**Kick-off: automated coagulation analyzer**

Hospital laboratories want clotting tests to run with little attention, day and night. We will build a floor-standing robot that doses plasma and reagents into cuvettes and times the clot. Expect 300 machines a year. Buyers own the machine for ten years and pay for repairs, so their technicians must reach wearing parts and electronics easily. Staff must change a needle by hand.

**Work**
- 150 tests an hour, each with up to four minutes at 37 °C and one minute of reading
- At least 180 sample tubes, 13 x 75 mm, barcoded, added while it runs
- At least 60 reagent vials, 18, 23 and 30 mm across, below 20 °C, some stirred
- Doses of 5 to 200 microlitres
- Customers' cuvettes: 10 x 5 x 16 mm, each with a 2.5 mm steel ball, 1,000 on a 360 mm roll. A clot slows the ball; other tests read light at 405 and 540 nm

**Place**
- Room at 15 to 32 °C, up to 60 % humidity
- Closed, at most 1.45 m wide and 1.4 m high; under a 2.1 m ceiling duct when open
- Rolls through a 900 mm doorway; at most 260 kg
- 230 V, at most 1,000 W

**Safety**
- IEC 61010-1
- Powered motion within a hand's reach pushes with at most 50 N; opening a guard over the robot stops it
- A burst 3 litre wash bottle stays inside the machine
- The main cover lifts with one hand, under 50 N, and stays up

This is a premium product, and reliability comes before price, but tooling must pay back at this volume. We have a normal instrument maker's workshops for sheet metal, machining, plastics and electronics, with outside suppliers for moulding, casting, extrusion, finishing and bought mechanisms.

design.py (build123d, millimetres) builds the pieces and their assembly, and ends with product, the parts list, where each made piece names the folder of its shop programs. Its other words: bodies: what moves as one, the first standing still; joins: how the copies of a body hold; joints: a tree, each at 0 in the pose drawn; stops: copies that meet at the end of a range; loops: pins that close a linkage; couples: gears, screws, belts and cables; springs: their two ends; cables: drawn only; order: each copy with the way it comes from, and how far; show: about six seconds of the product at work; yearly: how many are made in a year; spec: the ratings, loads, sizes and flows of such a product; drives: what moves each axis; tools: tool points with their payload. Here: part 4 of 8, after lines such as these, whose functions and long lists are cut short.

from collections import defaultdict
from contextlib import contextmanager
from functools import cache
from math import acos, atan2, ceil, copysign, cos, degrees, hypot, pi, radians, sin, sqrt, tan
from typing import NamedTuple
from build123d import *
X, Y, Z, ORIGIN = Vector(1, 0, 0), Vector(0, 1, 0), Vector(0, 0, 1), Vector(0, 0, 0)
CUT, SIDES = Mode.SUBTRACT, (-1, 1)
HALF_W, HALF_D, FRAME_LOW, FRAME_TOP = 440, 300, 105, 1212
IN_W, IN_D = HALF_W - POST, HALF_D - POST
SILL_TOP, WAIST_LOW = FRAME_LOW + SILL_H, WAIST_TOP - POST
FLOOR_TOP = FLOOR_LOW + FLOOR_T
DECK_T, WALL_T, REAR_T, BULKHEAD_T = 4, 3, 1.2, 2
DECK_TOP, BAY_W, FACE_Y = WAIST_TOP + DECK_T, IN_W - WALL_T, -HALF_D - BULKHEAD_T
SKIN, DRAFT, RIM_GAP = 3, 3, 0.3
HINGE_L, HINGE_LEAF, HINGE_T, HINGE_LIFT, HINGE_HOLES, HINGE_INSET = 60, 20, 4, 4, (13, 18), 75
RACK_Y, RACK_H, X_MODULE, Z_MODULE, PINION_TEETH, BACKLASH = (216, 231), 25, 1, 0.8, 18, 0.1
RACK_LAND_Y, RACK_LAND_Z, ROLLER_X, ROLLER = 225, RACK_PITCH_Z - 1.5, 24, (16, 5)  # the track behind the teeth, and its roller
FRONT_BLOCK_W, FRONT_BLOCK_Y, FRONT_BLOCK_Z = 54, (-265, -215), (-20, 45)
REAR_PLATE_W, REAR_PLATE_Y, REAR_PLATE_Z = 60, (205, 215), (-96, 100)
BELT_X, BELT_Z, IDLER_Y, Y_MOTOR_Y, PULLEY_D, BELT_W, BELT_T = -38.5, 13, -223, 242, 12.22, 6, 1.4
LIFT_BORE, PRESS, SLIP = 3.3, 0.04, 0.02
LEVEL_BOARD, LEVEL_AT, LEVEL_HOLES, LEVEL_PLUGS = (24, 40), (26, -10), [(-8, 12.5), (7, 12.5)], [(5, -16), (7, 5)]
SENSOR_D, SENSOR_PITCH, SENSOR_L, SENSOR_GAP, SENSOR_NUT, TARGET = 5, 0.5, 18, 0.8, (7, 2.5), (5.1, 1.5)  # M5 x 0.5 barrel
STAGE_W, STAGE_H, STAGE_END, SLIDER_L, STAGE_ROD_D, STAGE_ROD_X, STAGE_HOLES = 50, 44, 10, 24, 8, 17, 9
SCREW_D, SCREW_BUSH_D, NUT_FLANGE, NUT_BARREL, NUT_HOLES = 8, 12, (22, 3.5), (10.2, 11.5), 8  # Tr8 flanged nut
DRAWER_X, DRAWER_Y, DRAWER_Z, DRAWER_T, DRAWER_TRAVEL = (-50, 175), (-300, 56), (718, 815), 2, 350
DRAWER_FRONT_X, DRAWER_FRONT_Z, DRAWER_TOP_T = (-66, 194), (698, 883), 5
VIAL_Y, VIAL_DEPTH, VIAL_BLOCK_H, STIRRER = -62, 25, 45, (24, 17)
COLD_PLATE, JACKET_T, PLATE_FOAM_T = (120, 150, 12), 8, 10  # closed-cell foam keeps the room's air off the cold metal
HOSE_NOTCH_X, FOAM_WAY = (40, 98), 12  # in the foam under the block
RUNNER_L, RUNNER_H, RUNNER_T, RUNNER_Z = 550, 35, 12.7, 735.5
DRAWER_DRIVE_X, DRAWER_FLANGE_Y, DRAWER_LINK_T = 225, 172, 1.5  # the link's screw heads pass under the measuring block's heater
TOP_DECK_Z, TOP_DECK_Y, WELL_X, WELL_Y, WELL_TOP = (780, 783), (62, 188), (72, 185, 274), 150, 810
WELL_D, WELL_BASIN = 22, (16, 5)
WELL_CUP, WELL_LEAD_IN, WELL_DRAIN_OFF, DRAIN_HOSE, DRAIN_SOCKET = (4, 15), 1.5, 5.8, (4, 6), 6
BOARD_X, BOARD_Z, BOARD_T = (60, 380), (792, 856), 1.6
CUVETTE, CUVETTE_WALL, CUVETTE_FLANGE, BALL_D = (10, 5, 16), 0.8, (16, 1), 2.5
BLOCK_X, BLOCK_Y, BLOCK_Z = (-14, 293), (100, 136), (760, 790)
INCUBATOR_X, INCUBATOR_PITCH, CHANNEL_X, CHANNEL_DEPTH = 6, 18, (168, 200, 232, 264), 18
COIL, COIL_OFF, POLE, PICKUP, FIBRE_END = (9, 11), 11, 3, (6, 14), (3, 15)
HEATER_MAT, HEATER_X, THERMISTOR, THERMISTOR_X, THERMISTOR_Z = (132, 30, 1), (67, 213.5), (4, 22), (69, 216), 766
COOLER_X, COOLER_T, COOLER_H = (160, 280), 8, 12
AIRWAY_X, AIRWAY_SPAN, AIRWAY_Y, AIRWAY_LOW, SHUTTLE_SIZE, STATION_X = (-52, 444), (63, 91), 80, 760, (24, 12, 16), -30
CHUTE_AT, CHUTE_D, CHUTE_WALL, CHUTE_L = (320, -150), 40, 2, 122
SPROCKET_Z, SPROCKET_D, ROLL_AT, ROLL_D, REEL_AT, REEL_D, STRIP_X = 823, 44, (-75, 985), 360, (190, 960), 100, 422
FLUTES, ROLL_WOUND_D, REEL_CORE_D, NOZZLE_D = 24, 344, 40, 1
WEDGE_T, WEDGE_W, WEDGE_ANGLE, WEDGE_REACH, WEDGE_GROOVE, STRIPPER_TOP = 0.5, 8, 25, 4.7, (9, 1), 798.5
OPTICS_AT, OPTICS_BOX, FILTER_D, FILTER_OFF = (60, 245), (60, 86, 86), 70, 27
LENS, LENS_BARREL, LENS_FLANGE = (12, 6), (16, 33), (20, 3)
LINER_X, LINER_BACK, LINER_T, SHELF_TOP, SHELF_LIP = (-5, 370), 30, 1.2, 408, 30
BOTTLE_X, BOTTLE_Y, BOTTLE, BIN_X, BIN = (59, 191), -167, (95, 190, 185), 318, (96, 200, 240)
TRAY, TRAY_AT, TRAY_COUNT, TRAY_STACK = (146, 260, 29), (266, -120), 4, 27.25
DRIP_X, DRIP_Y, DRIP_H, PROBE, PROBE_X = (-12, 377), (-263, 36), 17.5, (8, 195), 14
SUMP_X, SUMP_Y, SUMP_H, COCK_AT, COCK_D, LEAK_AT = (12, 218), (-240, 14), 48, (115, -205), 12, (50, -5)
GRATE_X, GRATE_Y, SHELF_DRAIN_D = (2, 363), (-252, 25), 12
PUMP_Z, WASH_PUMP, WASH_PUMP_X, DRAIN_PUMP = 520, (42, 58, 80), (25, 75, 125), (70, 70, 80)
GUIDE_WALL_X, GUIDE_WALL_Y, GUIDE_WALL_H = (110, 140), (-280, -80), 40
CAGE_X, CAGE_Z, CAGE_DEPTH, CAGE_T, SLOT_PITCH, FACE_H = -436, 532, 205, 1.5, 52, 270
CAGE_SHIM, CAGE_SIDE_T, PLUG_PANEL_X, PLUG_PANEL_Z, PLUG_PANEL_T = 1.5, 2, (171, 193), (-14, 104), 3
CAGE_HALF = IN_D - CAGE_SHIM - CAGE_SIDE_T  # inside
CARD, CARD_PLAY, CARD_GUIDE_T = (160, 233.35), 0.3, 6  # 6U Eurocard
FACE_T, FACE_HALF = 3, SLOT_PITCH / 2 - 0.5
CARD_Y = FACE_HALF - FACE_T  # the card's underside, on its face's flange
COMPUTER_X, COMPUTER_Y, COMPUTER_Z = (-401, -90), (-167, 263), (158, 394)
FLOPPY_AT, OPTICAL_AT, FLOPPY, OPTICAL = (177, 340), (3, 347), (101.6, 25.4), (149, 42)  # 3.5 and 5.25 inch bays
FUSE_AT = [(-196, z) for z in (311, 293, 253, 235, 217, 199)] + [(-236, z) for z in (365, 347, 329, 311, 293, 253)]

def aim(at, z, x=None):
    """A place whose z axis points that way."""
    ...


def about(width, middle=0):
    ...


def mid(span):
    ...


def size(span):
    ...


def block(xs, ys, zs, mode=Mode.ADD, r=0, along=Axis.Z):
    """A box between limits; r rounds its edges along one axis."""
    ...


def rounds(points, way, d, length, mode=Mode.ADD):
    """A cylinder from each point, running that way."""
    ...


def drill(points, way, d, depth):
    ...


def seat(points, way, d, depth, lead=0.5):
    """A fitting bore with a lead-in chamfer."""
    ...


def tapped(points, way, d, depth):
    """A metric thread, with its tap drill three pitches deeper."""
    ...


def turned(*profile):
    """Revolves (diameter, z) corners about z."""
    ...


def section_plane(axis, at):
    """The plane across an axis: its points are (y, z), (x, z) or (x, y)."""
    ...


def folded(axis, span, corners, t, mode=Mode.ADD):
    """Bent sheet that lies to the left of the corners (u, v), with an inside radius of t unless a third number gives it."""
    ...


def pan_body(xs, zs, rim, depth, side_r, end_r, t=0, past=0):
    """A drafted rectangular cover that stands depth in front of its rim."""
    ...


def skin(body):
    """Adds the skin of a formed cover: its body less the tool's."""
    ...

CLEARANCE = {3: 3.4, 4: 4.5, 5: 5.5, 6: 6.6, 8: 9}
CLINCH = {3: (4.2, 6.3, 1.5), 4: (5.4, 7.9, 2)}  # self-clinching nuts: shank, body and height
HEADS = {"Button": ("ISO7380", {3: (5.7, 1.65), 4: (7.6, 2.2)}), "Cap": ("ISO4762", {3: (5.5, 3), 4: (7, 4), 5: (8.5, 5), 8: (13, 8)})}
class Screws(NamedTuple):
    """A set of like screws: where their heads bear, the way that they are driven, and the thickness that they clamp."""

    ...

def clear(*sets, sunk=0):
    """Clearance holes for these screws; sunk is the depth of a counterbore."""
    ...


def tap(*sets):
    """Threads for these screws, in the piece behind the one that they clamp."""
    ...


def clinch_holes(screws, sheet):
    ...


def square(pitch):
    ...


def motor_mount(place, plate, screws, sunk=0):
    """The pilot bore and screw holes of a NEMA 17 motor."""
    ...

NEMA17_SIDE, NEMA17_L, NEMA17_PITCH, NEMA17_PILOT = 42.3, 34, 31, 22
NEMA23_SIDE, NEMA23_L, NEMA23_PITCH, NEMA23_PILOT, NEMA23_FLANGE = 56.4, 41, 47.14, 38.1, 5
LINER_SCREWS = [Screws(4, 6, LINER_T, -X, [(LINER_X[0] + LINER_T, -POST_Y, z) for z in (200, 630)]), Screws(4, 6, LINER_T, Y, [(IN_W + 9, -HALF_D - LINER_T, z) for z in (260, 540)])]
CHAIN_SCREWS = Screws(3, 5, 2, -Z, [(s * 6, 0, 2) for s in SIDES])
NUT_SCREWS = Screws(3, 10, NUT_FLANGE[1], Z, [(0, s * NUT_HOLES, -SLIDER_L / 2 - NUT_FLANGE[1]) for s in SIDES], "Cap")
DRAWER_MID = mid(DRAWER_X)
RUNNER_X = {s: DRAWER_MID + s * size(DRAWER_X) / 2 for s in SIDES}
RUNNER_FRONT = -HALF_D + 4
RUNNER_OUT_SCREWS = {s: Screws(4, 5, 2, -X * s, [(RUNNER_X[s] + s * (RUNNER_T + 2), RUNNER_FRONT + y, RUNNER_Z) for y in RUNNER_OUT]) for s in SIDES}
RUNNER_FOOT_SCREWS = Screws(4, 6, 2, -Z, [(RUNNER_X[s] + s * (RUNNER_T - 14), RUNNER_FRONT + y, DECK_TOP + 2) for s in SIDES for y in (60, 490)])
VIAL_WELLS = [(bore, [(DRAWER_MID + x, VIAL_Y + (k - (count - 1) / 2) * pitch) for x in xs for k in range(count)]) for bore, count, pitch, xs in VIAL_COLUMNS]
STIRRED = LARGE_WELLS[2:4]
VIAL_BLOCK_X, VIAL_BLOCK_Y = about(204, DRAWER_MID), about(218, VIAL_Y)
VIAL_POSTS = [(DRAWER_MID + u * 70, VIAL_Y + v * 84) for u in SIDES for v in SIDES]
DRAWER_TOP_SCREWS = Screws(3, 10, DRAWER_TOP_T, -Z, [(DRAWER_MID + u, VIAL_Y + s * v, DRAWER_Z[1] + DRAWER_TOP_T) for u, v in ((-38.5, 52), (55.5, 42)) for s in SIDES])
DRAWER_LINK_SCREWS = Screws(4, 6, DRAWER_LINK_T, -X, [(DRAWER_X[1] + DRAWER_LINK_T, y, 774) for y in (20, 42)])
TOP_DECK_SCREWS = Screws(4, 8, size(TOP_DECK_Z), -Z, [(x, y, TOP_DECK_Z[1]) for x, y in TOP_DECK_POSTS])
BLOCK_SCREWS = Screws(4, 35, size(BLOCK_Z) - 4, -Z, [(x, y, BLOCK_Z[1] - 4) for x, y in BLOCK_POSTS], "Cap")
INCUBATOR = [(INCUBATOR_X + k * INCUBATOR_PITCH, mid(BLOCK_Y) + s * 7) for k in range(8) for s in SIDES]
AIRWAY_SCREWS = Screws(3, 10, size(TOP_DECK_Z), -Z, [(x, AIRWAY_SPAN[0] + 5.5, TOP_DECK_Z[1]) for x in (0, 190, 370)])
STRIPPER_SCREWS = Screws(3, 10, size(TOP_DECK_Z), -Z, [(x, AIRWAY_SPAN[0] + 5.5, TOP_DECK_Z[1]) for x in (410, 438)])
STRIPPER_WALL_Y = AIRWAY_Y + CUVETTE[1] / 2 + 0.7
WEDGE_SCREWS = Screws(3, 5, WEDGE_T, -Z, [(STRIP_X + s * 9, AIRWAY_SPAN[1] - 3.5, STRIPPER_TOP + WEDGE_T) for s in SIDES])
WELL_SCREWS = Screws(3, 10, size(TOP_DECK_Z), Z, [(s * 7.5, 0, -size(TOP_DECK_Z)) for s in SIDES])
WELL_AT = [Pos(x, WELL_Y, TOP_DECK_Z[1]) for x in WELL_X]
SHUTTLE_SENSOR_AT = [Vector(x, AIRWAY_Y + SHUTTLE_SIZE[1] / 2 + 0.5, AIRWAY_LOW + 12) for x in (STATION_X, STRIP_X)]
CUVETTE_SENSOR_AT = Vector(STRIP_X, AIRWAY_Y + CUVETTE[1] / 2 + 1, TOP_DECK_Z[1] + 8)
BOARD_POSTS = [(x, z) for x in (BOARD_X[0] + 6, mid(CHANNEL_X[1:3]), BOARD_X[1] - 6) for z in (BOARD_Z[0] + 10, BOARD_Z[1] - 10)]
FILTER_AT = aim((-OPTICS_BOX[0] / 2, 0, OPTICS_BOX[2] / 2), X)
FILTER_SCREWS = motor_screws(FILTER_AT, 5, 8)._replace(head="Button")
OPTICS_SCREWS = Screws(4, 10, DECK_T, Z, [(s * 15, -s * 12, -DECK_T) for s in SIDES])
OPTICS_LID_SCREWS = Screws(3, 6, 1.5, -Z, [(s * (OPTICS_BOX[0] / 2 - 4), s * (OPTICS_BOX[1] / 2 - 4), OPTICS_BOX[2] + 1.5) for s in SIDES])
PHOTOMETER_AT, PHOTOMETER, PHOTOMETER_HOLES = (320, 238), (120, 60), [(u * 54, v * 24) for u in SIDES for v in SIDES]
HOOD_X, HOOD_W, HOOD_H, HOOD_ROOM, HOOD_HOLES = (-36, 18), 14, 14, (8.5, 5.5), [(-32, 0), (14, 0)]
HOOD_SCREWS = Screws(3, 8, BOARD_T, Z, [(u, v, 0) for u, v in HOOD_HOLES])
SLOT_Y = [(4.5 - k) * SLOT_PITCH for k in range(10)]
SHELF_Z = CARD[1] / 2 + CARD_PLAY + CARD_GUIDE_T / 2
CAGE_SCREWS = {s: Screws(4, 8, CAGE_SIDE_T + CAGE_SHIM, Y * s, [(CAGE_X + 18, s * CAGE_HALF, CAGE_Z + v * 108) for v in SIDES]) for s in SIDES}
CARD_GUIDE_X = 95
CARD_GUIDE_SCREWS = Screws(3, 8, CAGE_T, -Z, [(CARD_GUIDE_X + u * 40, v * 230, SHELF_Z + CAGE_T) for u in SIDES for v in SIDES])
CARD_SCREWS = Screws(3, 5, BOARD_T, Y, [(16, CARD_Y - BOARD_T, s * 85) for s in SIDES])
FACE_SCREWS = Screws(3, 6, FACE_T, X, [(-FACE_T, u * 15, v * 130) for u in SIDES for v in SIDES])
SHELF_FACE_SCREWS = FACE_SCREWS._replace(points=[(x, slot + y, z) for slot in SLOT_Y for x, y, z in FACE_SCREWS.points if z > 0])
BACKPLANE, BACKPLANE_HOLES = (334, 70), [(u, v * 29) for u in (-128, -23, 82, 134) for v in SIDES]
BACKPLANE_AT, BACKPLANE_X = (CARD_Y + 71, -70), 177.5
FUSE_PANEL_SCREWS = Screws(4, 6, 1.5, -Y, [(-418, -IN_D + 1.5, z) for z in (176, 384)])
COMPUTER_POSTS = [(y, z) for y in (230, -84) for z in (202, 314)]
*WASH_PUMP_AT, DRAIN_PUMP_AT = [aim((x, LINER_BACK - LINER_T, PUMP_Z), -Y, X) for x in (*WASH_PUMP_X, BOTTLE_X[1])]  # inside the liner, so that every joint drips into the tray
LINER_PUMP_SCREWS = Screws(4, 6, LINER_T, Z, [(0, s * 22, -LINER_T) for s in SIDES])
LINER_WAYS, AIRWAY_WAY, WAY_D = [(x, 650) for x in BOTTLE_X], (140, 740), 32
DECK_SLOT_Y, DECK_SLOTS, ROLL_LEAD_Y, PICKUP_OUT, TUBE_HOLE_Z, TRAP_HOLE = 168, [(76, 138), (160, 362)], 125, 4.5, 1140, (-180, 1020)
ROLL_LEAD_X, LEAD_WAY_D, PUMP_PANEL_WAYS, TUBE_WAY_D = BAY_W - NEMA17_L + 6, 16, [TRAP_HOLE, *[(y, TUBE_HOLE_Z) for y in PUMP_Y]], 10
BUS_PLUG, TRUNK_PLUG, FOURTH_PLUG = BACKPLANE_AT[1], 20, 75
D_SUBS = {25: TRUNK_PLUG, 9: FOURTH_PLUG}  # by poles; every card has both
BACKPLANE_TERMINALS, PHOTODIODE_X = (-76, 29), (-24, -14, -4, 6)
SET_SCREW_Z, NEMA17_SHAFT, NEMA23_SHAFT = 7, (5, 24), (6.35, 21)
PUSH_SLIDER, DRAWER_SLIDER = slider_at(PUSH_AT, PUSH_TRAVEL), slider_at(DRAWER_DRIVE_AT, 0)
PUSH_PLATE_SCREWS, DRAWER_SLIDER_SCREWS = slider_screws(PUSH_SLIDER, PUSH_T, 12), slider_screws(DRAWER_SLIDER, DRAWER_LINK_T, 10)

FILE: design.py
def make_block_foam():
    """Under the vial block and round the cold plate, with a notch for hoses and thermistor, and slots for the posts and the stirrers' leads."""
    wide, deep, thick = COLD_PLATE
    top, rear = DRAWER_Z[1] - VIAL_BLOCK_H, VIAL_BLOCK_Y[1] + JACKET_T
    zs = (top - thick, top)
    with BuildPart() as part:
        block(about(size(VIAL_BLOCK_Y), DRAWER_MID), (VIAL_BLOCK_Y[0] - JACKET_T, rear), zs, r=2)
        block(about(wide + 1, DRAWER_MID), about(deep + 1, VIAL_Y), zs, CUT)
        block(HOSE_NOTCH_X, (VIAL_Y, rear), zs, CUT)
        with BuildSketch(Plane.XY.offset(top)) as ways:
            SlotCenterPoint((STIRRED[0][0], VIAL_Y), STIRRED[0], FOAM_WAY)
            for x, y in VIAL_POSTS:
                SlotCenterPoint((DRAWER_MID + copysign(wide / 2, x - DRAWER_MID), VIAL_Y + copysign(deep / 2, y - VIAL_Y)), (x, y), FOAM_WAY)
        extrude(ways.sketch, -thick, mode=CUT)
    return part.part


def make_plate_foam():
    """Under the cold plate; it laps the foam round it."""
    wide, deep, thick = COLD_PLATE
    with BuildPart() as part:
        block(about(wide + PLATE_FOAM_T), about(deep + PLATE_FOAM_T), (-thick - PLATE_FOAM_T, -thick), r=5)
    return part.part


def make_drawer_top():
    with BuildPart() as part:
        block(DRAWER_X, (DRAWER_Y[0] + 0.5, DRAWER_Y[1] + DRAWER_T), (DRAWER_Z[1], DRAWER_Z[1] + DRAWER_TOP_T), r=3)
        for bore, wells in VIAL_WELLS:
            drill([(x, y, DRAWER_Z[1]) for x, y in wells], Z, bore, DRAWER_TOP_T)
        clear(DRAWER_TOP_SCREWS)
    return part.part


def make_drawer_link():
    y, low, x = DRAWER_SLIDER.position.Y, DRAWER_SLIDER.position.Z + STAGE_H / 2, DRAWER_X[1]
    with BuildPart() as part:
        folded("y", (10, 52), [(x, low + 28), (x, low), (x + 20, low)], DRAWER_LINK_T)
        block((x + 8, x + 20), (30, y), (low, low + DRAWER_LINK_T))
        block((x + 8, DRAWER_DRIVE_X + 17), (y - 40, y + 9), (low, low + DRAWER_LINK_T), r=4)
        clear(DRAWER_LINK_SCREWS, DRAWER_SLIDER_SCREWS)
    return part.part


RUNNER_BRACKET_AT = {s: Pos(RUNNER_X[s] + s * RUNNER_T, RUNNER_FRONT + RUNNER_L / 2, DECK_TOP) * Rot(0, 0, 90 - 90 * s) for s in SIDES}


def make_runner_bracket():
    home = RUNNER_BRACKET_AT[1].inverse()
    with BuildPart() as part:
        folded("y", about(RUNNER_L), [(-23, 0), (2, 0), (2, RUNNER_Z - DECK_TOP + RUNNER_H / 2)], 2)
        clear(RUNNER_OUT_SCREWS[1].moved(home), RUNNER_FOOT_SCREWS.moved(home))
    return part.part


# ---------------------------------------------------------------- work deck

BOARD_SEAT_Y = TOP_DECK_Y[1] - size(TOP_DECK_Z)
SENSE_Z, BEAM_Z, POLE_Z = BLOCK_Z[1] - 13, BLOCK_Z[1] - 5, BLOCK_Z[1] - COIL[1] - POLE
POCKET = CUVETTE[0] + 0.4, CUVETTE[1] + 0.4
CHEEK_L = (size(BLOCK_Y) - POCKET[1]) / 2
AIRWAY_FLOOR = TOP_DECK_Z[0] - SHUTTLE_SIZE[2] - 1.5

def make_top_deck():
    (y0, y1), (z0, z1) = TOP_DECK_Y, TOP_DECK_Z
    with BuildPart() as part:
        folded("x", (BOARD_X[0] - 6, BOARD_X[1] + 6), [(y0 + 80, z0), (y1, z0), (y1, BOARD_Z[1] - 2)], size(TOP_DECK_Z))
        block((-60, BAY_W - 2), (y0, y1 - 9), TOP_DECK_Z, r=4)
        block((198, BAY_W - 2), (-215, y0 + 20), TOP_DECK_Z, r=4)
        block(about(size(BLOCK_X) + 1, mid(BLOCK_X)), about(size(BLOCK_Y) + 1, mid(BLOCK_Y)), TOP_DECK_Z, CUT, 2)
        block(about(20, STATION_X), about(14, AIRWAY_Y), TOP_DECK_Z, CUT, 2)
        block(about(size(COOLER_X) + 4, mid(COOLER_X)), (BLOCK_Y[0] - COOLER_T - 1, mid(BLOCK_Y)), TOP_DECK_Z, CUT, 2)
        for x in CHANNEL_X:
            block(about(7, x), (mid(BLOCK_Y), BLOCK_Y[1] + PICKUP_OUT + 2), TOP_DECK_Z, CUT, 1.5)
        for xs in DECK_SLOTS:
            block(xs, about(10, DECK_SLOT_Y), TOP_DECK_Z, CUT, 4)
        drill([(ROLL_LEAD_X, ROLL_LEAD_Y, z0)], Z, LEAD_WAY_D, size(TOP_DECK_Z))
        drill([(x, WELL_Y + WELL_DRAIN_OFF, z0) for x in WELL_X], Z, DRAIN_HOSE[1] + 1, size(TOP_DECK_Z))
        drill([(*CHUTE_AT, z0)], Z, CHUTE_D + 0.2, size(TOP_DECK_Z))
        clear(TOP_DECK_SCREWS, AIRWAY_SCREWS, *[WELL_SCREWS.moved(at) for at in WELL_AT])
        tapped([(x, BOARD_SEAT_Y, z) for x, z in BOARD_POSTS], Y, 3, size(TOP_DECK_Z))
    return part.part


def make_rinse_well():
    """A cone leads the needle into the blind cup on the axis; its wash rises round it and spills over to the drain, whose hose is bonded in and runs to the drain pump."""
    high, (basin, deep), drain = WELL_TOP - TOP_DECK_Z[1], WELL_BASIN, Y * WELL_DRAIN_OFF
    with BuildPart() as part:
        turned((0, 0), (WELL_D, 0), (WELL_D, high - 0.5), (WELL_D - 1, high), (basin, high), (basin, high - deep), (0, high - deep))
        seat([Z * (high - deep)], -Z, *WELL_CUP, WELL_LEAD_IN)
        drill([drain], Z, DRAIN_HOSE[0], high - deep)
        drill([drain], Z, DRAIN_HOSE[1], DRAIN_SOCKET)
        tap(WELL_SCREWS)
    return part.part


def make_waste_chute():
    with BuildPart() as part:
        rounds([ORIGIN], -Z, CHUTE_D, CHUTE_L)
        drill([ORIGIN], -Z, CHUTE_D - 2 * CHUTE_WALL, CHUTE_L)
    return part.part


def cuvette_pockets(points, top):
    for x, y in points:
        block(about(POCKET[0], x), about(POCKET[1], y), (top - CUVETTE[2], top), CUT, 1.6)


def make_measuring_block():
    """Sixteen wells that incubate and four that measure, each of these between two drive coils and two plastic cheeks. Each half has its own heater mat and thermistor."""
    y, top = mid(BLOCK_Y), BLOCK_Z[1]
    with BuildPart() as part:
        block(BLOCK_X, BLOCK_Y, BLOCK_Z, r=2)
        cuvette_pockets(INCUBATOR, top)
        for x in CHANNEL_X:
            block(about(POCKET[0], x), BLOCK_Y, (top - CHANNEL_DEPTH, top), CUT)
            block(about(2 * COIL_OFF, x), about(POLE + 0.4, y), (POLE_Z, top), CUT)
        drill([(x + s * COIL_OFF, y, top) for x in CHANNEL_X for s in SIDES], -Z, COIL[0] + 0.1, top - POLE_Z)
        drill([(x, BLOCK_Y[1], THERMISTOR_Z) for x in THERMISTOR_X], -Y, THERMISTOR[0] + 0.1, THERMISTOR[1])
        clear(BLOCK_SCREWS, sunk=4)
    return part.part


def make_channel_cheek():
    """Holds a pickup and a fibre beside the cuvette, with no metal between them and the ball; its face lies at y = 0."""
    with BuildPart() as part:
        block(about(POCKET[0] - 0.1), (0, CHEEK_L), (BLOCK_Z[1] - CHANNEL_DEPTH, BLOCK_Z[1]))
        drill([(0, CHEEK_L, SENSE_Z)], -Y, PICKUP[0] + 0.1, CHEEK_L)
        drill([(0, CHEEK_L, BEAM_Z)], -Y, FIBRE_END[0] + 0.1, CHEEK_L)
    return part.part


def make_airway():
    """The top deck closes the channel. A jet from the nozzle at either end pushes the shuttle with about 0.05 N, four times its friction."""
    with BuildPart() as part:
        block(AIRWAY_X, AIRWAY_SPAN, (AIRWAY_LOW, TOP_DECK_Z[0]))
        block((STATION_X - SHUTTLE_SIZE[0] / 2, STRIP_X + SHUTTLE_SIZE[0] / 2), about(SHUTTLE_SIZE[1] + 0.3, AIRWAY_Y), (AIRWAY_FLOOR, TOP_DECK_Z[0] + 1), CUT, 2.5)
        tap(AIRWAY_SCREWS, STRIPPER_SCREWS)
        for s, end in zip(SIDES, AIRWAY_X):
            tapped([(end, AIRWAY_Y, AIRWAY_LOW + 10)], -X * s, 5, 5.5)
            drill([(end, AIRWAY_Y, AIRWAY_LOW + 10)], -X * s, NOZZLE_D, 12)
        drill([at - Y for at in SHUTTLE_SENSOR_AT], Y, SENSOR_D, size(AIRWAY_SPAN))
    return part.part


def make_stripper():
    """Closes the channel outside the bay, and carries the wedge. Its wall and cheeks guide the freed cuvette down into the shuttle."""
    with BuildPart() as part:
        block((BAY_W - 1, AIRWAY_X[1]), AIRWAY_SPAN, TOP_DECK_Z, r=2)
        block(about(26, STRIP_X), (AIRWAY_Y - 1, AIRWAY_SPAN[1]), (TOP_DECK_Z[1], STRIPPER_TOP))
        block(about(CUVETTE_FLANGE[0] + 1, STRIP_X), about(2 * (STRIPPER_WALL_Y - AIRWAY_Y), AIRWAY_Y), (TOP_DECK_Z[0], STRIPPER_TOP), CUT, 2.1)
        clear(STRIPPER_SCREWS)
        tap(WEDGE_SCREWS)
        drill([CUVETTE_SENSOR_AT - Y], Y, SENSOR_D, size(AIRWAY_SPAN))  # its sensor stops the strip as a cuvette arrives
    return part.part


def make_stripper_wedge():
    """Its tongue reaches between strip and cuvette, and presses the cuvette 2 down, off the strip, within one pitch and before it meets the wall."""
    tip = STRIPPER_WALL_Y - WEDGE_REACH, STRIPPER_TOP + WEDGE_REACH * tan(radians(WEDGE_ANGLE))
    with BuildPart() as part:
        folded("x", about(WEDGE_W, STRIP_X), [tip, (STRIPPER_WALL_Y, STRIPPER_TOP), (AIRWAY_SPAN[1], STRIPPER_TOP)], WEDGE_T)
        block(about(26, STRIP_X), (STRIPPER_WALL_Y + 1, AIRWAY_SPAN[1] + 1), (STRIPPER_TOP, STRIPPER_TOP + WEDGE_T), r=1)
        clear(WEDGE_SCREWS)
    return part.part


def make_cuvette_shuttle():
    w, d, h = SHUTTLE_SIZE
    with BuildPart() as part:
        block(about(w), about(d), (0, h), r=3)
        block(about(POCKET[0]), about(POCKET[1]), (0, h), CUT, 1.6)
    return part.part


BELT_GROOVE, STRIP_SPAN, DRIVE_GROOVE_D, REEL_GROOVE_D = (7, 10), about(18, STRIP_X - BAY_W), 30, 24
FLUTE_D, FLUTE_L, FLUTE_CIRCLE = 5, size(STRIP_SPAN) - 2, SPROCKET_D + 3


def make_feed_sprocket():
    """Its flutes engage the pegs on the back of the cuvette strip, one flute to a cuvette; the strip's middle rides over the wedge in the groove."""
    (a, b), (c, d), (e, f), root = BELT_GROOVE, STRIP_SPAN, about(WEDGE_GROOVE[0], mid(STRIP_SPAN)), SPROCKET_D - 2 * WEDGE_GROOVE[1]
    with BuildPart() as part:
        turned((NEMA17_SHAFT[0] + SLIP, a - 1.5), (36, a - 1.5), (36, a), (DRIVE_GROOVE_D, a), (DRIVE_GROOVE_D, b), (SPROCKET_D, b), (SPROCKET_D, e), (root, e), (root, f), (SPROCKET_D, f), (SPROCKET_D, d), (NEMA17_SHAFT[0] + SLIP, d))
        with Locations((0, 0, d)):
            with PolarLocations(FLUTE_CIRCLE / 2, FLUTES, 180 / FLUTES):
                Cylinder(FLUTE_D / 2, FLUTE_L, align=(Align.CENTER, Align.CENTER, Align.MAX), mode=CUT)
        drill([(0, SPROCKET_D / 2, 18)], -Y, 3, SPROCKET_D / 2)
        drill([(0, SPROCKET_D / 2, 18)], -Y, 4.5, SPROCKET_D / 2 - 10)
    return part.part


SPINDLE_D, SPINDLE_Z = 10, (WALL_T, 5.3, 32)


def make_spindle():
    a, b, c = SPINDLE_Z
    with BuildPart() as part:
        turned((0, a), (16, a), (16, b), (SPINDLE_D - 0.1, b), (SPINDLE_D - 0.1, c - 0.5), (SPINDLE_D - 1.1, c), (0, c))
        tapped([Z * a], Z, 4, 9)
        tapped([Z * c], -Z, 4, 9)
    return part.part


def make_take_up_reel():
    (a, b), end = BELT_GROOVE, SPINDLE_Z[2] - 0.2
    with BuildPart() as part:
        turned((SPINDLE_D, a - 1.5), (30, a - 1.5), (30, a), (REEL_GROOVE_D, a), (REEL_GROOVE_D, b), (REEL_D, b), (REEL_D, b + 1.5), (REEL_CORE_D, b + 1.5), (REEL_CORE_D, end), (SPINDLE_D, end))
    return part.part


def make_lamp_house():
    w, d, h = OPTICS_BOX
    with BuildPart() as part:
        block(about(w), about(d), (0, h), r=2)
        block(about(w - 10), about(d - 10), (6, h + 1), CUT, 10)
        motor_mount(FILTER_AT, 5, FILTER_SCREWS)
        seat([(w / 2, FILTER_OFF, h / 2)], -X, LENS_BARREL[0], 15)
        drill([(-w / 2, FILTER_OFF, h / 2)], X, 6, 8)
        drill([(w / 2, y, z) for _, y, z in FILTER_SCREWS.points], -X, 4.5, 5)  # for the key to the motor's screws
        tap(OPTICS_SCREWS, OPTICS_LID_SCREWS)
    return part.part


def make_lamp_house_lid():
    w, d, h = OPTICS_BOX
    with BuildPart() as part:
        block(about(w), about(d), (h, h + 1.5), r=2)
        clear(OPTICS_LID_SCREWS)
    return part.part


LAMP_THREAD = 12


def make_lens_barrel():
    """Shuts in the lamp. Its condenser gathers a twentieth of the light, and throws it through the filter on the fibres."""
    (d, length), (flange, high), (lens, thick) = LENS_BARREL, LENS_FLANGE, LENS
    inside = [(lens + 0.1, -length), (lens + 0.1, thick - length), (lens - 1, thick - length), (lens - 1, high - LAMP_THREAD), (10, high - LAMP_THREAD), (10, high)]
    with BuildPart() as part:
        turned(*inside, (flange, high), (flange, 0), (d + PRESS, 0), (d + PRESS, -5), (d - 0.4, -6), (d - 0.4, -length))
    return part.part


def make_detector_hood():
    """Gives each photodiode a dark cell of its own, and holds its fibre over it; in the board's coordinates."""
    cells = [(u, 0, BOARD_T) for u in PHOTODIODE_X]
    with BuildPart() as part:
        block(HOOD_X, about(HOOD_W), (BOARD_T, BOARD_T + HOOD_H), r=2)
        drill(cells, Z, *HOOD_ROOM)
        drill(cells, Z, FIBRE_END[0] + 0.1, HOOD_H)
        tap(HOOD_SCREWS)
    return part.part


FILTERS, FILTER_SIZE, WHEEL_Z = [(FILTER_OFF * cos(radians(a)), FILTER_OFF * sin(radians(a))) for a in (0, 120)], (12.5, 3), (9, 17, 21)


def make_filter_wheel():
    """Two filters; the third place is blind, for the dark reading."""
    a, b, c = WHEEL_Z
    with BuildPart() as part:
        turned((NEMA17_SHAFT[0] + SLIP, a), (14, a), (14, b), (FILTER_D, b), (FILTER_D, c), (NEMA17_SHAFT[0] + SLIP, c))
        drill([(x, y, c) for x, y in FILTERS], -Z, FILTER_SIZE[0] + 0.1, FILTER_SIZE[1])
        drill([(x, y, c) for x, y in FILTERS], -Z, 10, c - b)
        drill([(0, 7, 13)], -Y, 3, 7)
    return part.part


def board(length, width, holes, plugs=()):
    """plugs lists the holes that hold its connectors."""
    with BuildPart() as part:
        block(about(length), about(width), (0, BOARD_T))
        drill([(u, v, 0) for u, v in holes], Z, 3.2, BOARD_T)
        for u, v, d in plugs:
            drill([(u, v, 0)], Z, d, BOARD_T)
    return part.part


MEASURING_HOLES = [(x - mid(BOARD_X), z - mid(BOARD_Z)) for x, z in BOARD_POSTS]
CARD_FRONT = 3
CARD_HOLES = [(x - CARD_FRONT - CARD[0] / 2, z) for x, _, z in CARD_SCREWS.points]


D_SUB_INSET, D_SUB_SPAN, D_SUB_NOSE, D_SUB_AXIS = 9.12, {9: 25, 25: 47.1}, {9: 16.3, 25: 38.3}, 6.25  # IEC 60807
D_SUB_Y, D_SUB_HOOD, D_SUB_REACH = CARD_Y - BOARD_T - D_SUB_AXIS, (4, 12), 13  # a plug's hood is 4 longer than the nose, and 12 thick
DIN_PLUG_PEGS, DIN_SOCKET_PEGS, DIN_HOLE = (-2.76, 16.51), (-0.97, 17.38), 2.85  # DIN 41612, one third of type B
DIN_AXIS, DIN_NOSE = 2.85, (6, 29.2)


def card_plugs():
    din = [(CARD[0] / 2 + DIN_PLUG_PEGS[0], BUS_PLUG + s * DIN_PLUG_PEGS[1], DIN_HOLE) for s in SIDES]
    return din + [(CARD[0] / 2 - D_SUB_INSET, v + s * D_SUB_SPAN[poles] / 2, 3.2) for poles, v in D_SUBS.items() for s in SIDES]


def make_measuring_board():
    return board(size(BOARD_X), size(BOARD_Z), MEASURING_HOLES)


def make_photometry_board():
    return board(*PHOTOMETER, PHOTOMETER_HOLES + HOOD_HOLES)


def make_level_board():
    return board(*LEVEL_BOARD, LEVEL_HOLES)


def make_axis_card():
    return board(*CARD, CARD_HOLES, card_plugs())


def make_control_card():
    return board(*CARD, CARD_HOLES, card_plugs())


def make_backplane():
    return board(*BACKPLANE, BACKPLANE_HOLES, [(u + DIN_SOCKET_PEGS[0], s * DIN_SOCKET_PEGS[1], DIN_HOLE) for u in SLOT_U for s in SIDES])


# ---------------------------------------------------------------- lower bays


def make_bay_liner():
    (x0, x1), zs = LINER_X, (SILL_TOP + 2, WAIST_LOW - 2)
    with BuildPart() as part:
        folded("z", zs, [(IN_W + 15, -HALF_D), (x1, -HALF_D), (x1, LINER_BACK), (x0, LINER_BACK), (x0, 2 - HALF_D)], LINER_T)
        clear(*LINER_SCREWS, *[LINER_PUMP_SCREWS.moved(at) for at in (*WASH_PUMP_AT, DRAIN_PUMP_AT)])
        drill([(x, LINER_BACK, z) for x, z in LINER_WAYS], -Y, WAY_D, LINER_T)
    return part.part


def make_shelf():
    xs, ys, low = (LINER_X[0] + LINER_T, LINER_X[1] - LINER_T), (1 - HALF_D, LINER_BACK - LINER_T), SHELF_TOP - SHELF_LIP
    with BuildPart() as part:
        folded("y", about(size(ys) - 8, mid(ys)), [(xs[1], low), (xs[1], SHELF_TOP), (xs[0], SHELF_TOP), (xs[0], low)], LINER_T)
        folded("x", about(size(xs) - 8, mid(xs)), [(ys[1], low), (ys[1], SHELF_TOP), (ys[0], SHELF_TOP), (ys[0], low)], LINER_T)
        drains = [(x, LEAK_AT[1]) for x in (WASH_PUMP_X[1], BOTTLE_X[1])] + [(x, BOTTLE_Y - BOTTLE[1] / 2 + 10) for x in BOTTLE_X]  # over the drip tray
        drill([(x, y, SHELF_TOP) for x, y in drains], -Z, SHELF_DRAIN_D, LINER_T)
        drill([(*LEAK_AT, SHELF_TOP)], -Z, TUBE_WAY_D, LINER_T)  # for the leak sensor's lead
    return part.part


def make_bottle_guide():
    (x0, x1), top = GUIDE_WALL_X, SHELF_TOP + GUIDE_WALL_H
    with BuildPart() as part:
        folded("y", GUIDE_WALL_Y, [(x1, SHELF_TOP), (x1, top), (x0, top), (x0, SHELF_TOP)], LINER_T)
    return part.part


def make_bin_wall():
    """An end and a side of the waste bin; two make the box."""
    w, d, h = BIN
    with BuildPart() as part:
        folded("z", (LINER_T, h), [(-w / 2, d / 2 - LINER_T), (-w / 2, -d / 2), (w / 2, -d / 2)], LINER_T)
    return part.part


def make_bin_floor():
    with BuildPart() as part:
        block(about(BIN[0]), about(BIN[1]), (0, LINER_T), r=1)
    return part.part


TRAY_R = 6


def rack_tray_body(*inside):
    return pan_body(about(TRAY[0]), about(TRAY[1]), 0, TRAY[2], TRAY_R + 2, TRAY_R, *inside)


def make_rack_tray():
    with BuildPart() as part:
        skin(rack_tray_body)
    return part.part


DRIP_AT = Pos(0, 0, FLOOR_TOP + DRIP_H) * Rot(90, 0, 0)
SUMP_LOW = FLOOR_TOP - SUMP_H


def drip_tray_body(t=0, past=0):
    with BuildPart() as body:
        for xs, ys, deep in ((DRIP_X, DRIP_Y, DRIP_H), (SUMP_X, SUMP_Y, DRIP_H + SUMP_H)):
            add(pan_body(xs, (-ys[1], -ys[0]), 0, deep, TRAY_R + 2, TRAY_R, t, past))
        fillet(body.faces().filter_by(Plane.XZ).sort_by(Axis.Y)[1].inner_wires()[0].edges(), 2 + t)
    return body.part


def make_drip_tray():
    """Reaches past the liner at both sides and the rear. With its sump it holds 3.9 litres, more than a bottle, and a cock under the frame empties it."""
    with BuildPart() as part:
        skin(drip_tray_body)
        drill([(DRIP_AT.inverse() * Pos(*COCK_AT, SUMP_LOW)).position], Y, COCK_D, SKIN)
    return part.part


def make_bay_floor():
    """Lies loose over the sump, and lifts out so that the tray can be washed in place."""
    with BuildPart() as part:
        with BuildSketch(section_plane("z", FLOOR_TOP + SKIN)):
            with Locations((mid(GRATE_X), mid(GRATE_Y))):
                RectangleRounded(size(GRATE_X), size(GRATE_Y), 6)
            with Locations((mid(SUMP_X), mid(SUMP_Y))):
                with GridLocations(70, 50, 2, 4):
                    SlotOverall(50, 6, mode=CUT)
            with Locations((LEAK_AT[0], GRATE_Y[1])):
                SlotCenterToCenter(2 * (GRATE_Y[1] - LEAK_AT[1]), 20, rotation=90, mode=CUT)  # for a finger, and the leak sensor's lead
        extrude(amount=LINER_T)
    return part.part


CAGE_HOLES = [(x - CAGE_X, -CAGE_SIDE_T, z - CAGE_Z) for x, _, z in CAGE_SCREWS[1].points]


def make_cage_side():
    with BuildPart() as part:
        block((0, CAGE_DEPTH), about(CAGE_SIDE_T), about(276), r=3, along=Axis.Y)
        drill(CAGE_HOLES, Y, CLEARANCE[4], 2 * CAGE_SIDE_T)
    return part.part


def make_cage_shim():
    """Fills the gap to the post, once the cage has slid in; thinner and thicker ones are kept to suit each frame."""
    with BuildPart() as part:
        block(about(16, CAGE_HOLES[0][0]), about(CAGE_SHIM), about(236), r=3, along=Axis.Y)
        drill(CAGE_HOLES, Y, CLEARANCE[4], 2 * CAGE_SIDE_T)
    return part.part


def make_cage_shelf():
    with BuildPart() as part:
        folded("y", about(2 * CAGE_HALF), [(0, 137), (0, SHELF_Z), (CAGE_DEPTH - 36, SHELF_Z)], CAGE_T)
        clinch_holes(SHELF_FACE_SCREWS, CAGE_T)
        clear(CARD_GUIDE_SCREWS)
    return part.part


BACKPLANE_PLACE = aim((BACKPLANE_X, *BACKPLANE_AT), -X, Y)
BACKPLANE_POSTS = [(BACKPLANE_PLACE * Pos(u, v, -8)).position for u, v in BACKPLANE_HOLES]


def make_cage_back():
    with BuildPart() as part:
        block((BACKPLANE_X + 8, BACKPLANE_X + 11), about(2 * CAGE_HALF), about(BACKPLANE[1] + 10, BACKPLANE_AT[1]))
        tapped(BACKPLANE_POSTS, X, 3, 3)
    return part.part


PANEL_PLUG_AT = [(poles, aim((PLUG_PANEL_X[0], y + D_SUB_Y, z), -X, Z)) for y in SLOT_Y[:7] for poles, z in D_SUBS.items()]


def make_plug_panel():
    """The loom's plugs float in it, so a card finds them as it slides home, and leaves them behind when it is drawn."""
    (x0, x1), (z0, z1) = PLUG_PANEL_X, PLUG_PANEL_Z
    with BuildPart() as part:
        folded("y", about(2 * CAGE_HALF), [(x1, z1), (x0, z1), (x0, z0), (x1, z0)], PLUG_PANEL_T)
        for poles, at in PANEL_PLUG_AT:
            _, y, z = at.position
            block((x0, x0 + PLUG_PANEL_T), about(D_SUB_HOOD[1] + 0.6, y), about(D_SUB_NOSE[poles] + D_SUB_HOOD[0] + 0.6, z), CUT, 1, Axis.X)
    return part.part


SLOT_U = [y + CARD_Y - BOARD_T - DIN_AXIS - BACKPLANE_AT[0] for y in SLOT_Y[:7]]  # along the backplane


def make_card_guide():
    with BuildPart() as part:
        block(about(120), about(2 * CAGE_HALF - 3), (0, CARD_GUIDE_T))
        for y in SLOT_Y[:7]:
            block(about(120), about(2, y + CARD_Y - BOARD_T / 2), (CARD_GUIDE_T / 2, CARD_GUIDE_T), CUT)
        tapped([(x - CARD_GUIDE_X, y, 0) for x, y, _ in CARD_GUIDE_SCREWS.points], Z, 3, CARD_GUIDE_T)
    return part.part


def card_face():
    folded("z", about(200), [(26, FACE_HALF), (-FACE_T, FACE_HALF), (-FACE_T, -FACE_HALF)], FACE_T)
    block((-FACE_T, 0), (-FACE_HALF, FACE_HALF - 3 * FACE_T), about(FACE_H))
    for s in SIDES:
        block((-FACE_T, 0), about(2 * FACE_HALF), (s * 104, s * FACE_H / 2))
    clear(FACE_SCREWS)
    tap(CARD_SCREWS)


def make_card_face():
    with BuildPart() as part:
        card_face()
    return part.part


KNOB_Z, KNOB_HOLE, SOUNDER_Z, TRIMMER_HOLES, GAUZE = 68, 8, -55, [(6, 48), (-16, -4)], (3, 28, 74)
GAUZE_SCREWS = Screws(3, 6, FACE_T, X, [(-FACE_T, 0, SOUNDER_Z + s * 33) for s in SIDES])


def make_control_face():
    with BuildPart() as part:
        card_face()
        drill([(-FACE_T, 0, KNOB_Z)], X, KNOB_HOLE, FACE_T)
        drill([(-FACE_T, 7 * (i - 1.5), SOUNDER_Z + 8 * (k - 2)) for i in range(4) for k in range(5)], X, 3.5, FACE_T)  # over the sounder
        drill([(-FACE_T, y, z) for y, z in TRIMMER_HOLES], X, 4, FACE_T)
        clear(GAUZE_SCREWS)
    return part.part


FILLER_Y, FACE_STEP_Y, FACE_STEP_Z, FACE_SEAM = -56, 2, 23, 1
STEPPED_SCREWS = FACE_SCREWS._replace(points=[(x, y, z) for x, y, z in FACE_SCREWS.points if y > 0 or z < 0])
FILLER_SCREWS = FACE_SCREWS._replace(points=[(x, y - SLOT_PITCH * (y > 0), z) for x, y, z in FACE_SCREWS.points if y > 0 or z > 0])


def blank_face(ys, screws, notch=None):
    with BuildPart() as part:
        block((-FACE_T, 0), ys, about(FACE_H), r=1, along=Axis.X)
        if notch:
            block((-FACE_T, 0), *notch, CUT, 1, Axis.X)
        clear(screws)
    return part.part


def make_wide_face():
    return blank_face(about(2 * FACE_HALF), STEPPED_SCREWS, ((-SLOT_PITCH, FACE_STEP_Y), (FACE_STEP_Z, FACE_H)))


def make_filler_face():
    """Reaches over the step of its neighbour."""
    return blank_face((FILLER_Y, FACE_STEP_Y - FACE_SEAM), FILLER_SCREWS, ((-FACE_HALF - FACE_SEAM, SLOT_PITCH), (-FACE_H, FACE_STEP_Z + FACE_SEAM)))


def make_dark_face():
    return blank_face((-FACE_HALF, 2 * SLOT_PITCH + FILLER_Y - FACE_SEAM), FACE_SCREWS)


COMPUTER_FACE_SCREWS = Screws(4, 6, CAGE_T, X, [(CAGE_X - CAGE_T, y, z) for y, z in COMPUTER_POSTS])


def make_computer_face():
    with BuildPart() as part:
        with BuildSketch(section_plane("x", CAGE_X - CAGE_T)):
            with Locations((mid(COMPUTER_Y), mid(COMPUTER_Z))):
                RectangleRounded(size(COMPUTER_Y), size(COMPUTER_Z), 2)
            for at, bay in ((FLOPPY_AT, FLOPPY), (OPTICAL_AT, OPTICAL)):
                with Locations(at):
                    Rectangle(bay[0] + 1, bay[1] + 1, mode=CUT)
            with Locations((68, 195)):
                with GridLocations(8, 8, 33, 6):
                    Circle(1.75, mode=CUT)
        extrude(amount=CAGE_T)
        clear(COMPUTER_FACE_SCREWS)
    return part.part


FUSE_HOLE, FUSE_LAMP_HOLE, FUSE_LAMP_AT = 12, 3.5, [(y + 7, z - 9) for y, z in FUSE_AT]
LOOM_BAR_SCREWS = Screws(3, 5, CAGE_T, X, [(CAGE_X - CAGE_T, y, 384) for y in (-250, -183)])


def make_fuse_panel():
    with BuildPart() as part:
        folded("z", COMPUTER_Z, [(CAGE_X - CAGE_T, COMPUTER_Y[0] - 3), (CAGE_X - CAGE_T, -IN_D), (-IN_W - 3, -IN_D)], CAGE_T)
        drill([(CAGE_X - CAGE_T, y, z) for y, z in FUSE_AT], X, FUSE_HOLE, CAGE_T)
        drill([(CAGE_X - CAGE_T, y, z) for y, z in FUSE_LAMP_AT], X, FUSE_LAMP_HOLE, CAGE_T)
        clear(FUSE_PANEL_SCREWS, LOOM_BAR_SCREWS)
    return part.part


def make_loom_bar():
    """The fuses' leads are tied through its slot."""
    (_, front, z), (_, rear, _) = LOOM_BAR_SCREWS.points
    with BuildPart() as part:
        block((CAGE_X, CAGE_X + 3), (front - 6, rear + 6), about(12, z), r=2, along=Axis.X)
        block((CAGE_X, CAGE_X + 3), (front + 8, rear - 8), about(4, z), CUT, 1.5, Axis.X)
        tap(LOOM_BAR_SCREWS)
    return part.part


# ---------------------------------------------------------------- bought parts, drawn simply to their sizes


def hexagon(across_flats, zs, mode=Mode.ADD):
    with BuildSketch(Plane.XY.offset(min(zs))) as outline:
        RegularPolygon(across_flats / 2, 6, major_radius=False)
    extrude(outline.sketch, size(zs), mode=mode)


def revolved(*profile):
    with BuildPart() as part:
        turned(*profile)
    return part.part


def sleeve(bore, outside, length):
    return revolved((bore, 0), (outside, 0), (outside, length), (bore, length))


def screw(head, d, length):
    across, high = HEADS[head][1][d]
    crown = [(across, high / 4), (across * 0.8, high * 0.7), (d * 0.8, high)] if head == "Button" else [(across, high * 0.9), (across * 0.9, high)]
    with BuildPart() as part:
        turned((0, -length), (d, -length), (d, 0), (across, 0), *crown, (0, high))
        hexagon(d * (0.65 if head == "Button" else 0.8), (high * 0.4, high), CUT)
    return part.part


def set_screw(length):
    with BuildPart() as part:
        turned((0, -length), (2, -length), (3, 0.5 - length), (3, 0), (0, 0))
        hexagon(1.5, (-1.5, 0), CUT)
    return part.part


def shoulder_screw(d, length, thread, reach):
    """Its shoulder bears on z = 0."""
    with BuildPart() as part:
        turned((0, -reach), (thread, -reach), (thread, 0), (d - 0.03, 0), (d - 0.03, length), (d + 4, length), (d + 4, length + 4), (0, length + 4))
        hexagon(3, (length + 1.5, length + 4), CUT)
    return part.part


def standoff(d, length):
    """Its stud points down from z = 0."""
    with BuildPart() as part:
        hexagon(1.75 * d, (0, length))
        rounds([ORIGIN], -Z, d, 6)
        drill([Z * length], -Z, d, min(length - 1, 10))
    return part.part


def hex_nut(d, across_flats, high):
    with BuildPart() as part:
        hexagon(across_flats, (0, high))
        drill([ORIGIN], Z, d, high)
    return part.part


def clinch_nut(d):
    shank, body, high = CLINCH[d]
    return revolved((d, -0.9), (shank, -0.9), (shank, 0), (body, 0), (body, high), (d, high))


def motor_case(side, length, pilot, shaft):
    block(about(side), about(side), (-length, 0))
    with Locations(*[Location((u, v, -length / 2), (0, 0, 45)) for u, v in square(side)]):
        Box(6.4, 6.4, length, mode=CUT)
    rounds([ORIGIN], Z, pilot, 1.6)
    drill([Z * 1.6], -Z, shaft + 0.1, 20)
    block(about(14), (-side / 2, -side / 2 + 4), (3 - length, 9 - length), CUT)  # socket for the keyed plug


@cache
def make_stepper_17(shaft=NEMA17_SHAFT[0]):
    with BuildPart() as part:
        motor_case(NEMA17_SIDE, NEMA17_L, NEMA17_PILOT, shaft)
        drill([(u, v, 0) for u, v in square(NEMA17_PITCH)], -Z, 3, 4.5)
    return part.part


def make_stepper_23():
    with BuildPart() as part:
        motor_case(NEMA23_SIDE, NEMA23_L, NEMA23_PILOT, NEMA23_SHAFT[0])
        for u, v in square(NEMA23_PITCH + 2):
            block(about(12, u), about(12, v), (-NEMA23_L, -NEMA23_FLANGE), CUT, 4)
        drill([(u, v, 0) for u, v in square(NEMA23_PITCH)], -Z, 4.5, NEMA23_FLANGE)
    return part.part


def motor_shaft(d, length):
    with BuildPart() as part:
        rounds([Z * -18.3], Z, d, length + 18.3)
        block(about(d), (d / 2 - 0.5, d), (4, length), CUT)
    return part.part


def lead_screw(length):
    return revolved((0, -18.3), (SCREW_D, -18.3), (SCREW_D, length), (0, length))

def make_lead_nut():
    """In its slider's coordinates."""
    face = -SLIDER_L / 2
    with BuildPart() as part:
        turned((SCREW_D, face - NUT_FLANGE[1]), (NUT_FLANGE[0] - 0.2, face - NUT_FLANGE[1]), (NUT_FLANGE[0] - 0.2, face), (NUT_BARREL[0], face), (NUT_BARREL[0], face + NUT_BARREL[1]), (SCREW_D, face + NUT_BARREL[1]))
        clear(NUT_SCREWS)
    return part.part


TIMING_PULLEY_TEETH = 20  # teeth
TIMING_PULLEY_OD = 12.22  # diameter over the teeth
TIMING_PULLEY_DEPTH = 0.75  # groove depth
TIMING_PULLEY_TOP = 1.3  # groove width at the mouth
TIMING_PULLEY_BOT = 1.12  # groove width at the bottom
TIMING_PULLEY_ROUND = 0.5  # groove corner radius
TIMING_PULLEY_FACE = 7  # width between the flanges
TIMING_PULLEY_FD = 16  # flange diameter
TIMING_PULLEY_FT = 1  # flange thickness
TIMING_PULLEY_HUB = 16  # hub diameter
TIMING_PULLEY_HUBL = 7  # hub length
TIMING_PULLEY_L = 16  # length overall
TIMING_PULLEY_BORE = 5  # bore, H8
TIMING_PULLEY_SCREW = 3  # set screw thread
TIMING_PULLEY_SCREWL = 5  # set screw length
TIMING_PULLEY_SOCKET = 1.5  # hexagon key across flats


def make_timing_pulley_pulley():
    with BuildSketch() as groove:
        Polygon((0.3, TIMING_PULLEY_TOP / 2), (-TIMING_PULLEY_DEPTH, TIMING_PULLEY_BOT / 2), (-TIMING_PULLEY_DEPTH, -TIMING_PULLEY_BOT / 2), (0.3, -TIMING_PULLEY_TOP / 2), align=None)
        fillet(groove.vertices().sort_by(Axis.X)[:2], TIMING_PULLEY_ROUND)
    with BuildPart() as pulley:
        with Locations((0, 0, TIMING_PULLEY_HUBL)):
            Cylinder(TIMING_PULLEY_OD / 2 - TIMING_PULLEY_DEPTH - 0.4, TIMING_PULLEY_L - TIMING_PULLEY_HUBL, align=(Align.CENTER, Align.CENTER, Align.MIN))
        with Locations((0, 0, TIMING_PULLEY_HUBL), (0, 0, TIMING_PULLEY_L - TIMING_PULLEY_FT)):
            Cylinder(TIMING_PULLEY_FD / 2, TIMING_PULLEY_FT, align=(Align.CENTER, Align.CENTER, Align.MIN))
        Cylinder(TIMING_PULLEY_HUB / 2, TIMING_PULLEY_HUBL, align=(Align.CENTER, Align.CENTER, Align.MIN))
        Cylinder(TIMING_PULLEY_BORE / 2, 3 * TIMING_PULLEY_L, mode=Mode.SUBTRACT)
        for turn in (0, 90):  # threaded holes for the set screws
            with Locations(Location((0, 0, TIMING_PULLEY_HUBL / 2), (0, 0, turn)) * Location((0, 0, 0), (0, 90, 0))):
                Cylinder(TIMING_PULLEY_SCREW / 2 + 0.03, TIMING_PULLEY_HUB, align=(Align.CENTER, Align.CENTER, Align.MIN), mode=Mode.SUBTRACT)
        with BuildSketch(Plane.XY.offset(TIMING_PULLEY_HUBL + TIMING_PULLEY_FT)):
            Circle(TIMING_PULLEY_OD / 2)
            Circle(TIMING_PULLEY_OD / 2 - TIMING_PULLEY_DEPTH - 0.4, mode=Mode.SUBTRACT)
            with PolarLocations(TIMING_PULLEY_OD / 2, TIMING_PULLEY_TEETH):
                add(groove.sketch, mode=Mode.SUBTRACT)
        extrude(amount=TIMING_PULLEY_FACE)
    return pulley.part


def make_timing_pulley_set_screws():
    start = TIMING_PULLEY_BORE / 2
    with BuildPart() as screws:
        for turn in (0, 90):
            with BuildSketch(Plane(Location((0, 0, TIMING_PULLEY_HUBL / 2), (0, 0, turn)) * Location((start, 0, 0), (0, 90, 0)))):
                Circle(TIMING_PULLEY_SCREW / 2)
            extrude(amount=TIMING_PULLEY_SCREWL)
            with BuildSketch(Plane(Location((0, 0, TIMING_PULLEY_HUBL / 2), (0, 0, turn)) * Location((start + TIMING_PULLEY_SCREWL, 0, 0), (0, 90, 0)))):
                RegularPolygon(TIMING_PULLEY_SOCKET / 2, 6, major_radius=False)
            extrude(amount=-TIMING_PULLEY_SCREWL / 2, mode=Mode.SUBTRACT)
    return screws.part


IDLER_L = -FRONT_BLOCK_W / 2 - BELT_X + 4.5


def make_idler():
    a, b = about(BELT_W + 1, IDLER_L - 4.5)
    return revolved((5, 0.1), (16, 0.1), (16, a), (PULLEY_D, a), (PULLEY_D, b), (16, b), (16, IDLER_L), (5, IDLER_L))


def set_collar(rod, outside, length):
    with BuildPart() as part:
        add(sleeve(rod + 0.03, outside, length))
        drill([Z * length / 2], X, 3, outside)
    return part.part


ROLLER_Z = about(ROLLER[1], mid((RACK_LAND_Y, RACK_Y[1])) - REAR_PLATE_Y[1])


def make_roller_stud():
    """Its shoulder bears on z = 0."""
    a, b = ROLLER_Z
    with BuildPart() as part:
        turned((0, -8), (4, -8), (4, 0), (8, 0), (8, a - 0.1), (5, a - 0.1), (5, b + 0.1), (8, b + 0.1), (8, b + 2.5), (0, b + 2.5))
        hexagon(3, (b, b + 2.5), CUT)
    return part.part


def chain_end(length, wide, high):
    with BuildPart() as part:
        block(about(length), about(wide), (0, high))
        block(about(length), about(wide - 2.4), (CHAIN_SCREWS.grip, high), CUT)
        clear(CHAIN_SCREWS)
    return part.part


def belt(centres, first, second, thick, width):
    """A closed belt round two wheels of these diameters, the second that far along x."""
    with BuildPart() as part:
        for grow, mode in ((thick, Mode.ADD), (0, CUT)):
            r, s = first / 2 + grow, second / 2 + grow
            c = (r - s) / centres
            n = sqrt(1 - c * c)
            with BuildSketch() as loop:
                with BuildLine():
                    ThreePointArc((r * c, r * n), (-r, 0), (r * c, -r * n))
                    ThreePointArc((centres + s * c, s * n), (centres + s, 0), (centres + s * c, -s * n))
                    for k in SIDES:
                        Line((r * c, k * r * n), (centres + s * c, k * s * n))
                make_face()
            extrude(loop.sketch, width / 2, both=True, mode=mode)
    return part.part


def make_fixed_leaf():
    with BuildPart() as part:
        hinge_leaf([(-HINGE_L / 2, -12), (12, HINGE_L / 2)], CLEARANCE[4])
        rounds([Z * -12], Z, 3, 24)
    return part.part


def make_moving_leaf():
    with BuildPart() as part:
        hinge_leaf([(-11.9, 11.9)], 4)
        drill([Z * -12], Z, 3.1, 24)
    return part.part


def hinge_leaf(knuckles, hole):
    ys = (-HINGE_LIFT, HINGE_T - HINGE_LIFT)
    block((HINGE_LIFT + 0.3, HINGE_LEAF), ys, about(HINGE_L))
    for zs in knuckles:
        rounds([Z * zs[0]], Z, 2 * HINGE_LIFT - 0.4, size(zs))
        block((0, HINGE_LEAF / 2), ys, zs)
    drill([(HINGE_HOLES[0], ys[0], s * HINGE_HOLES[1]) for s in SIDES], Y, hole, HINGE_T)
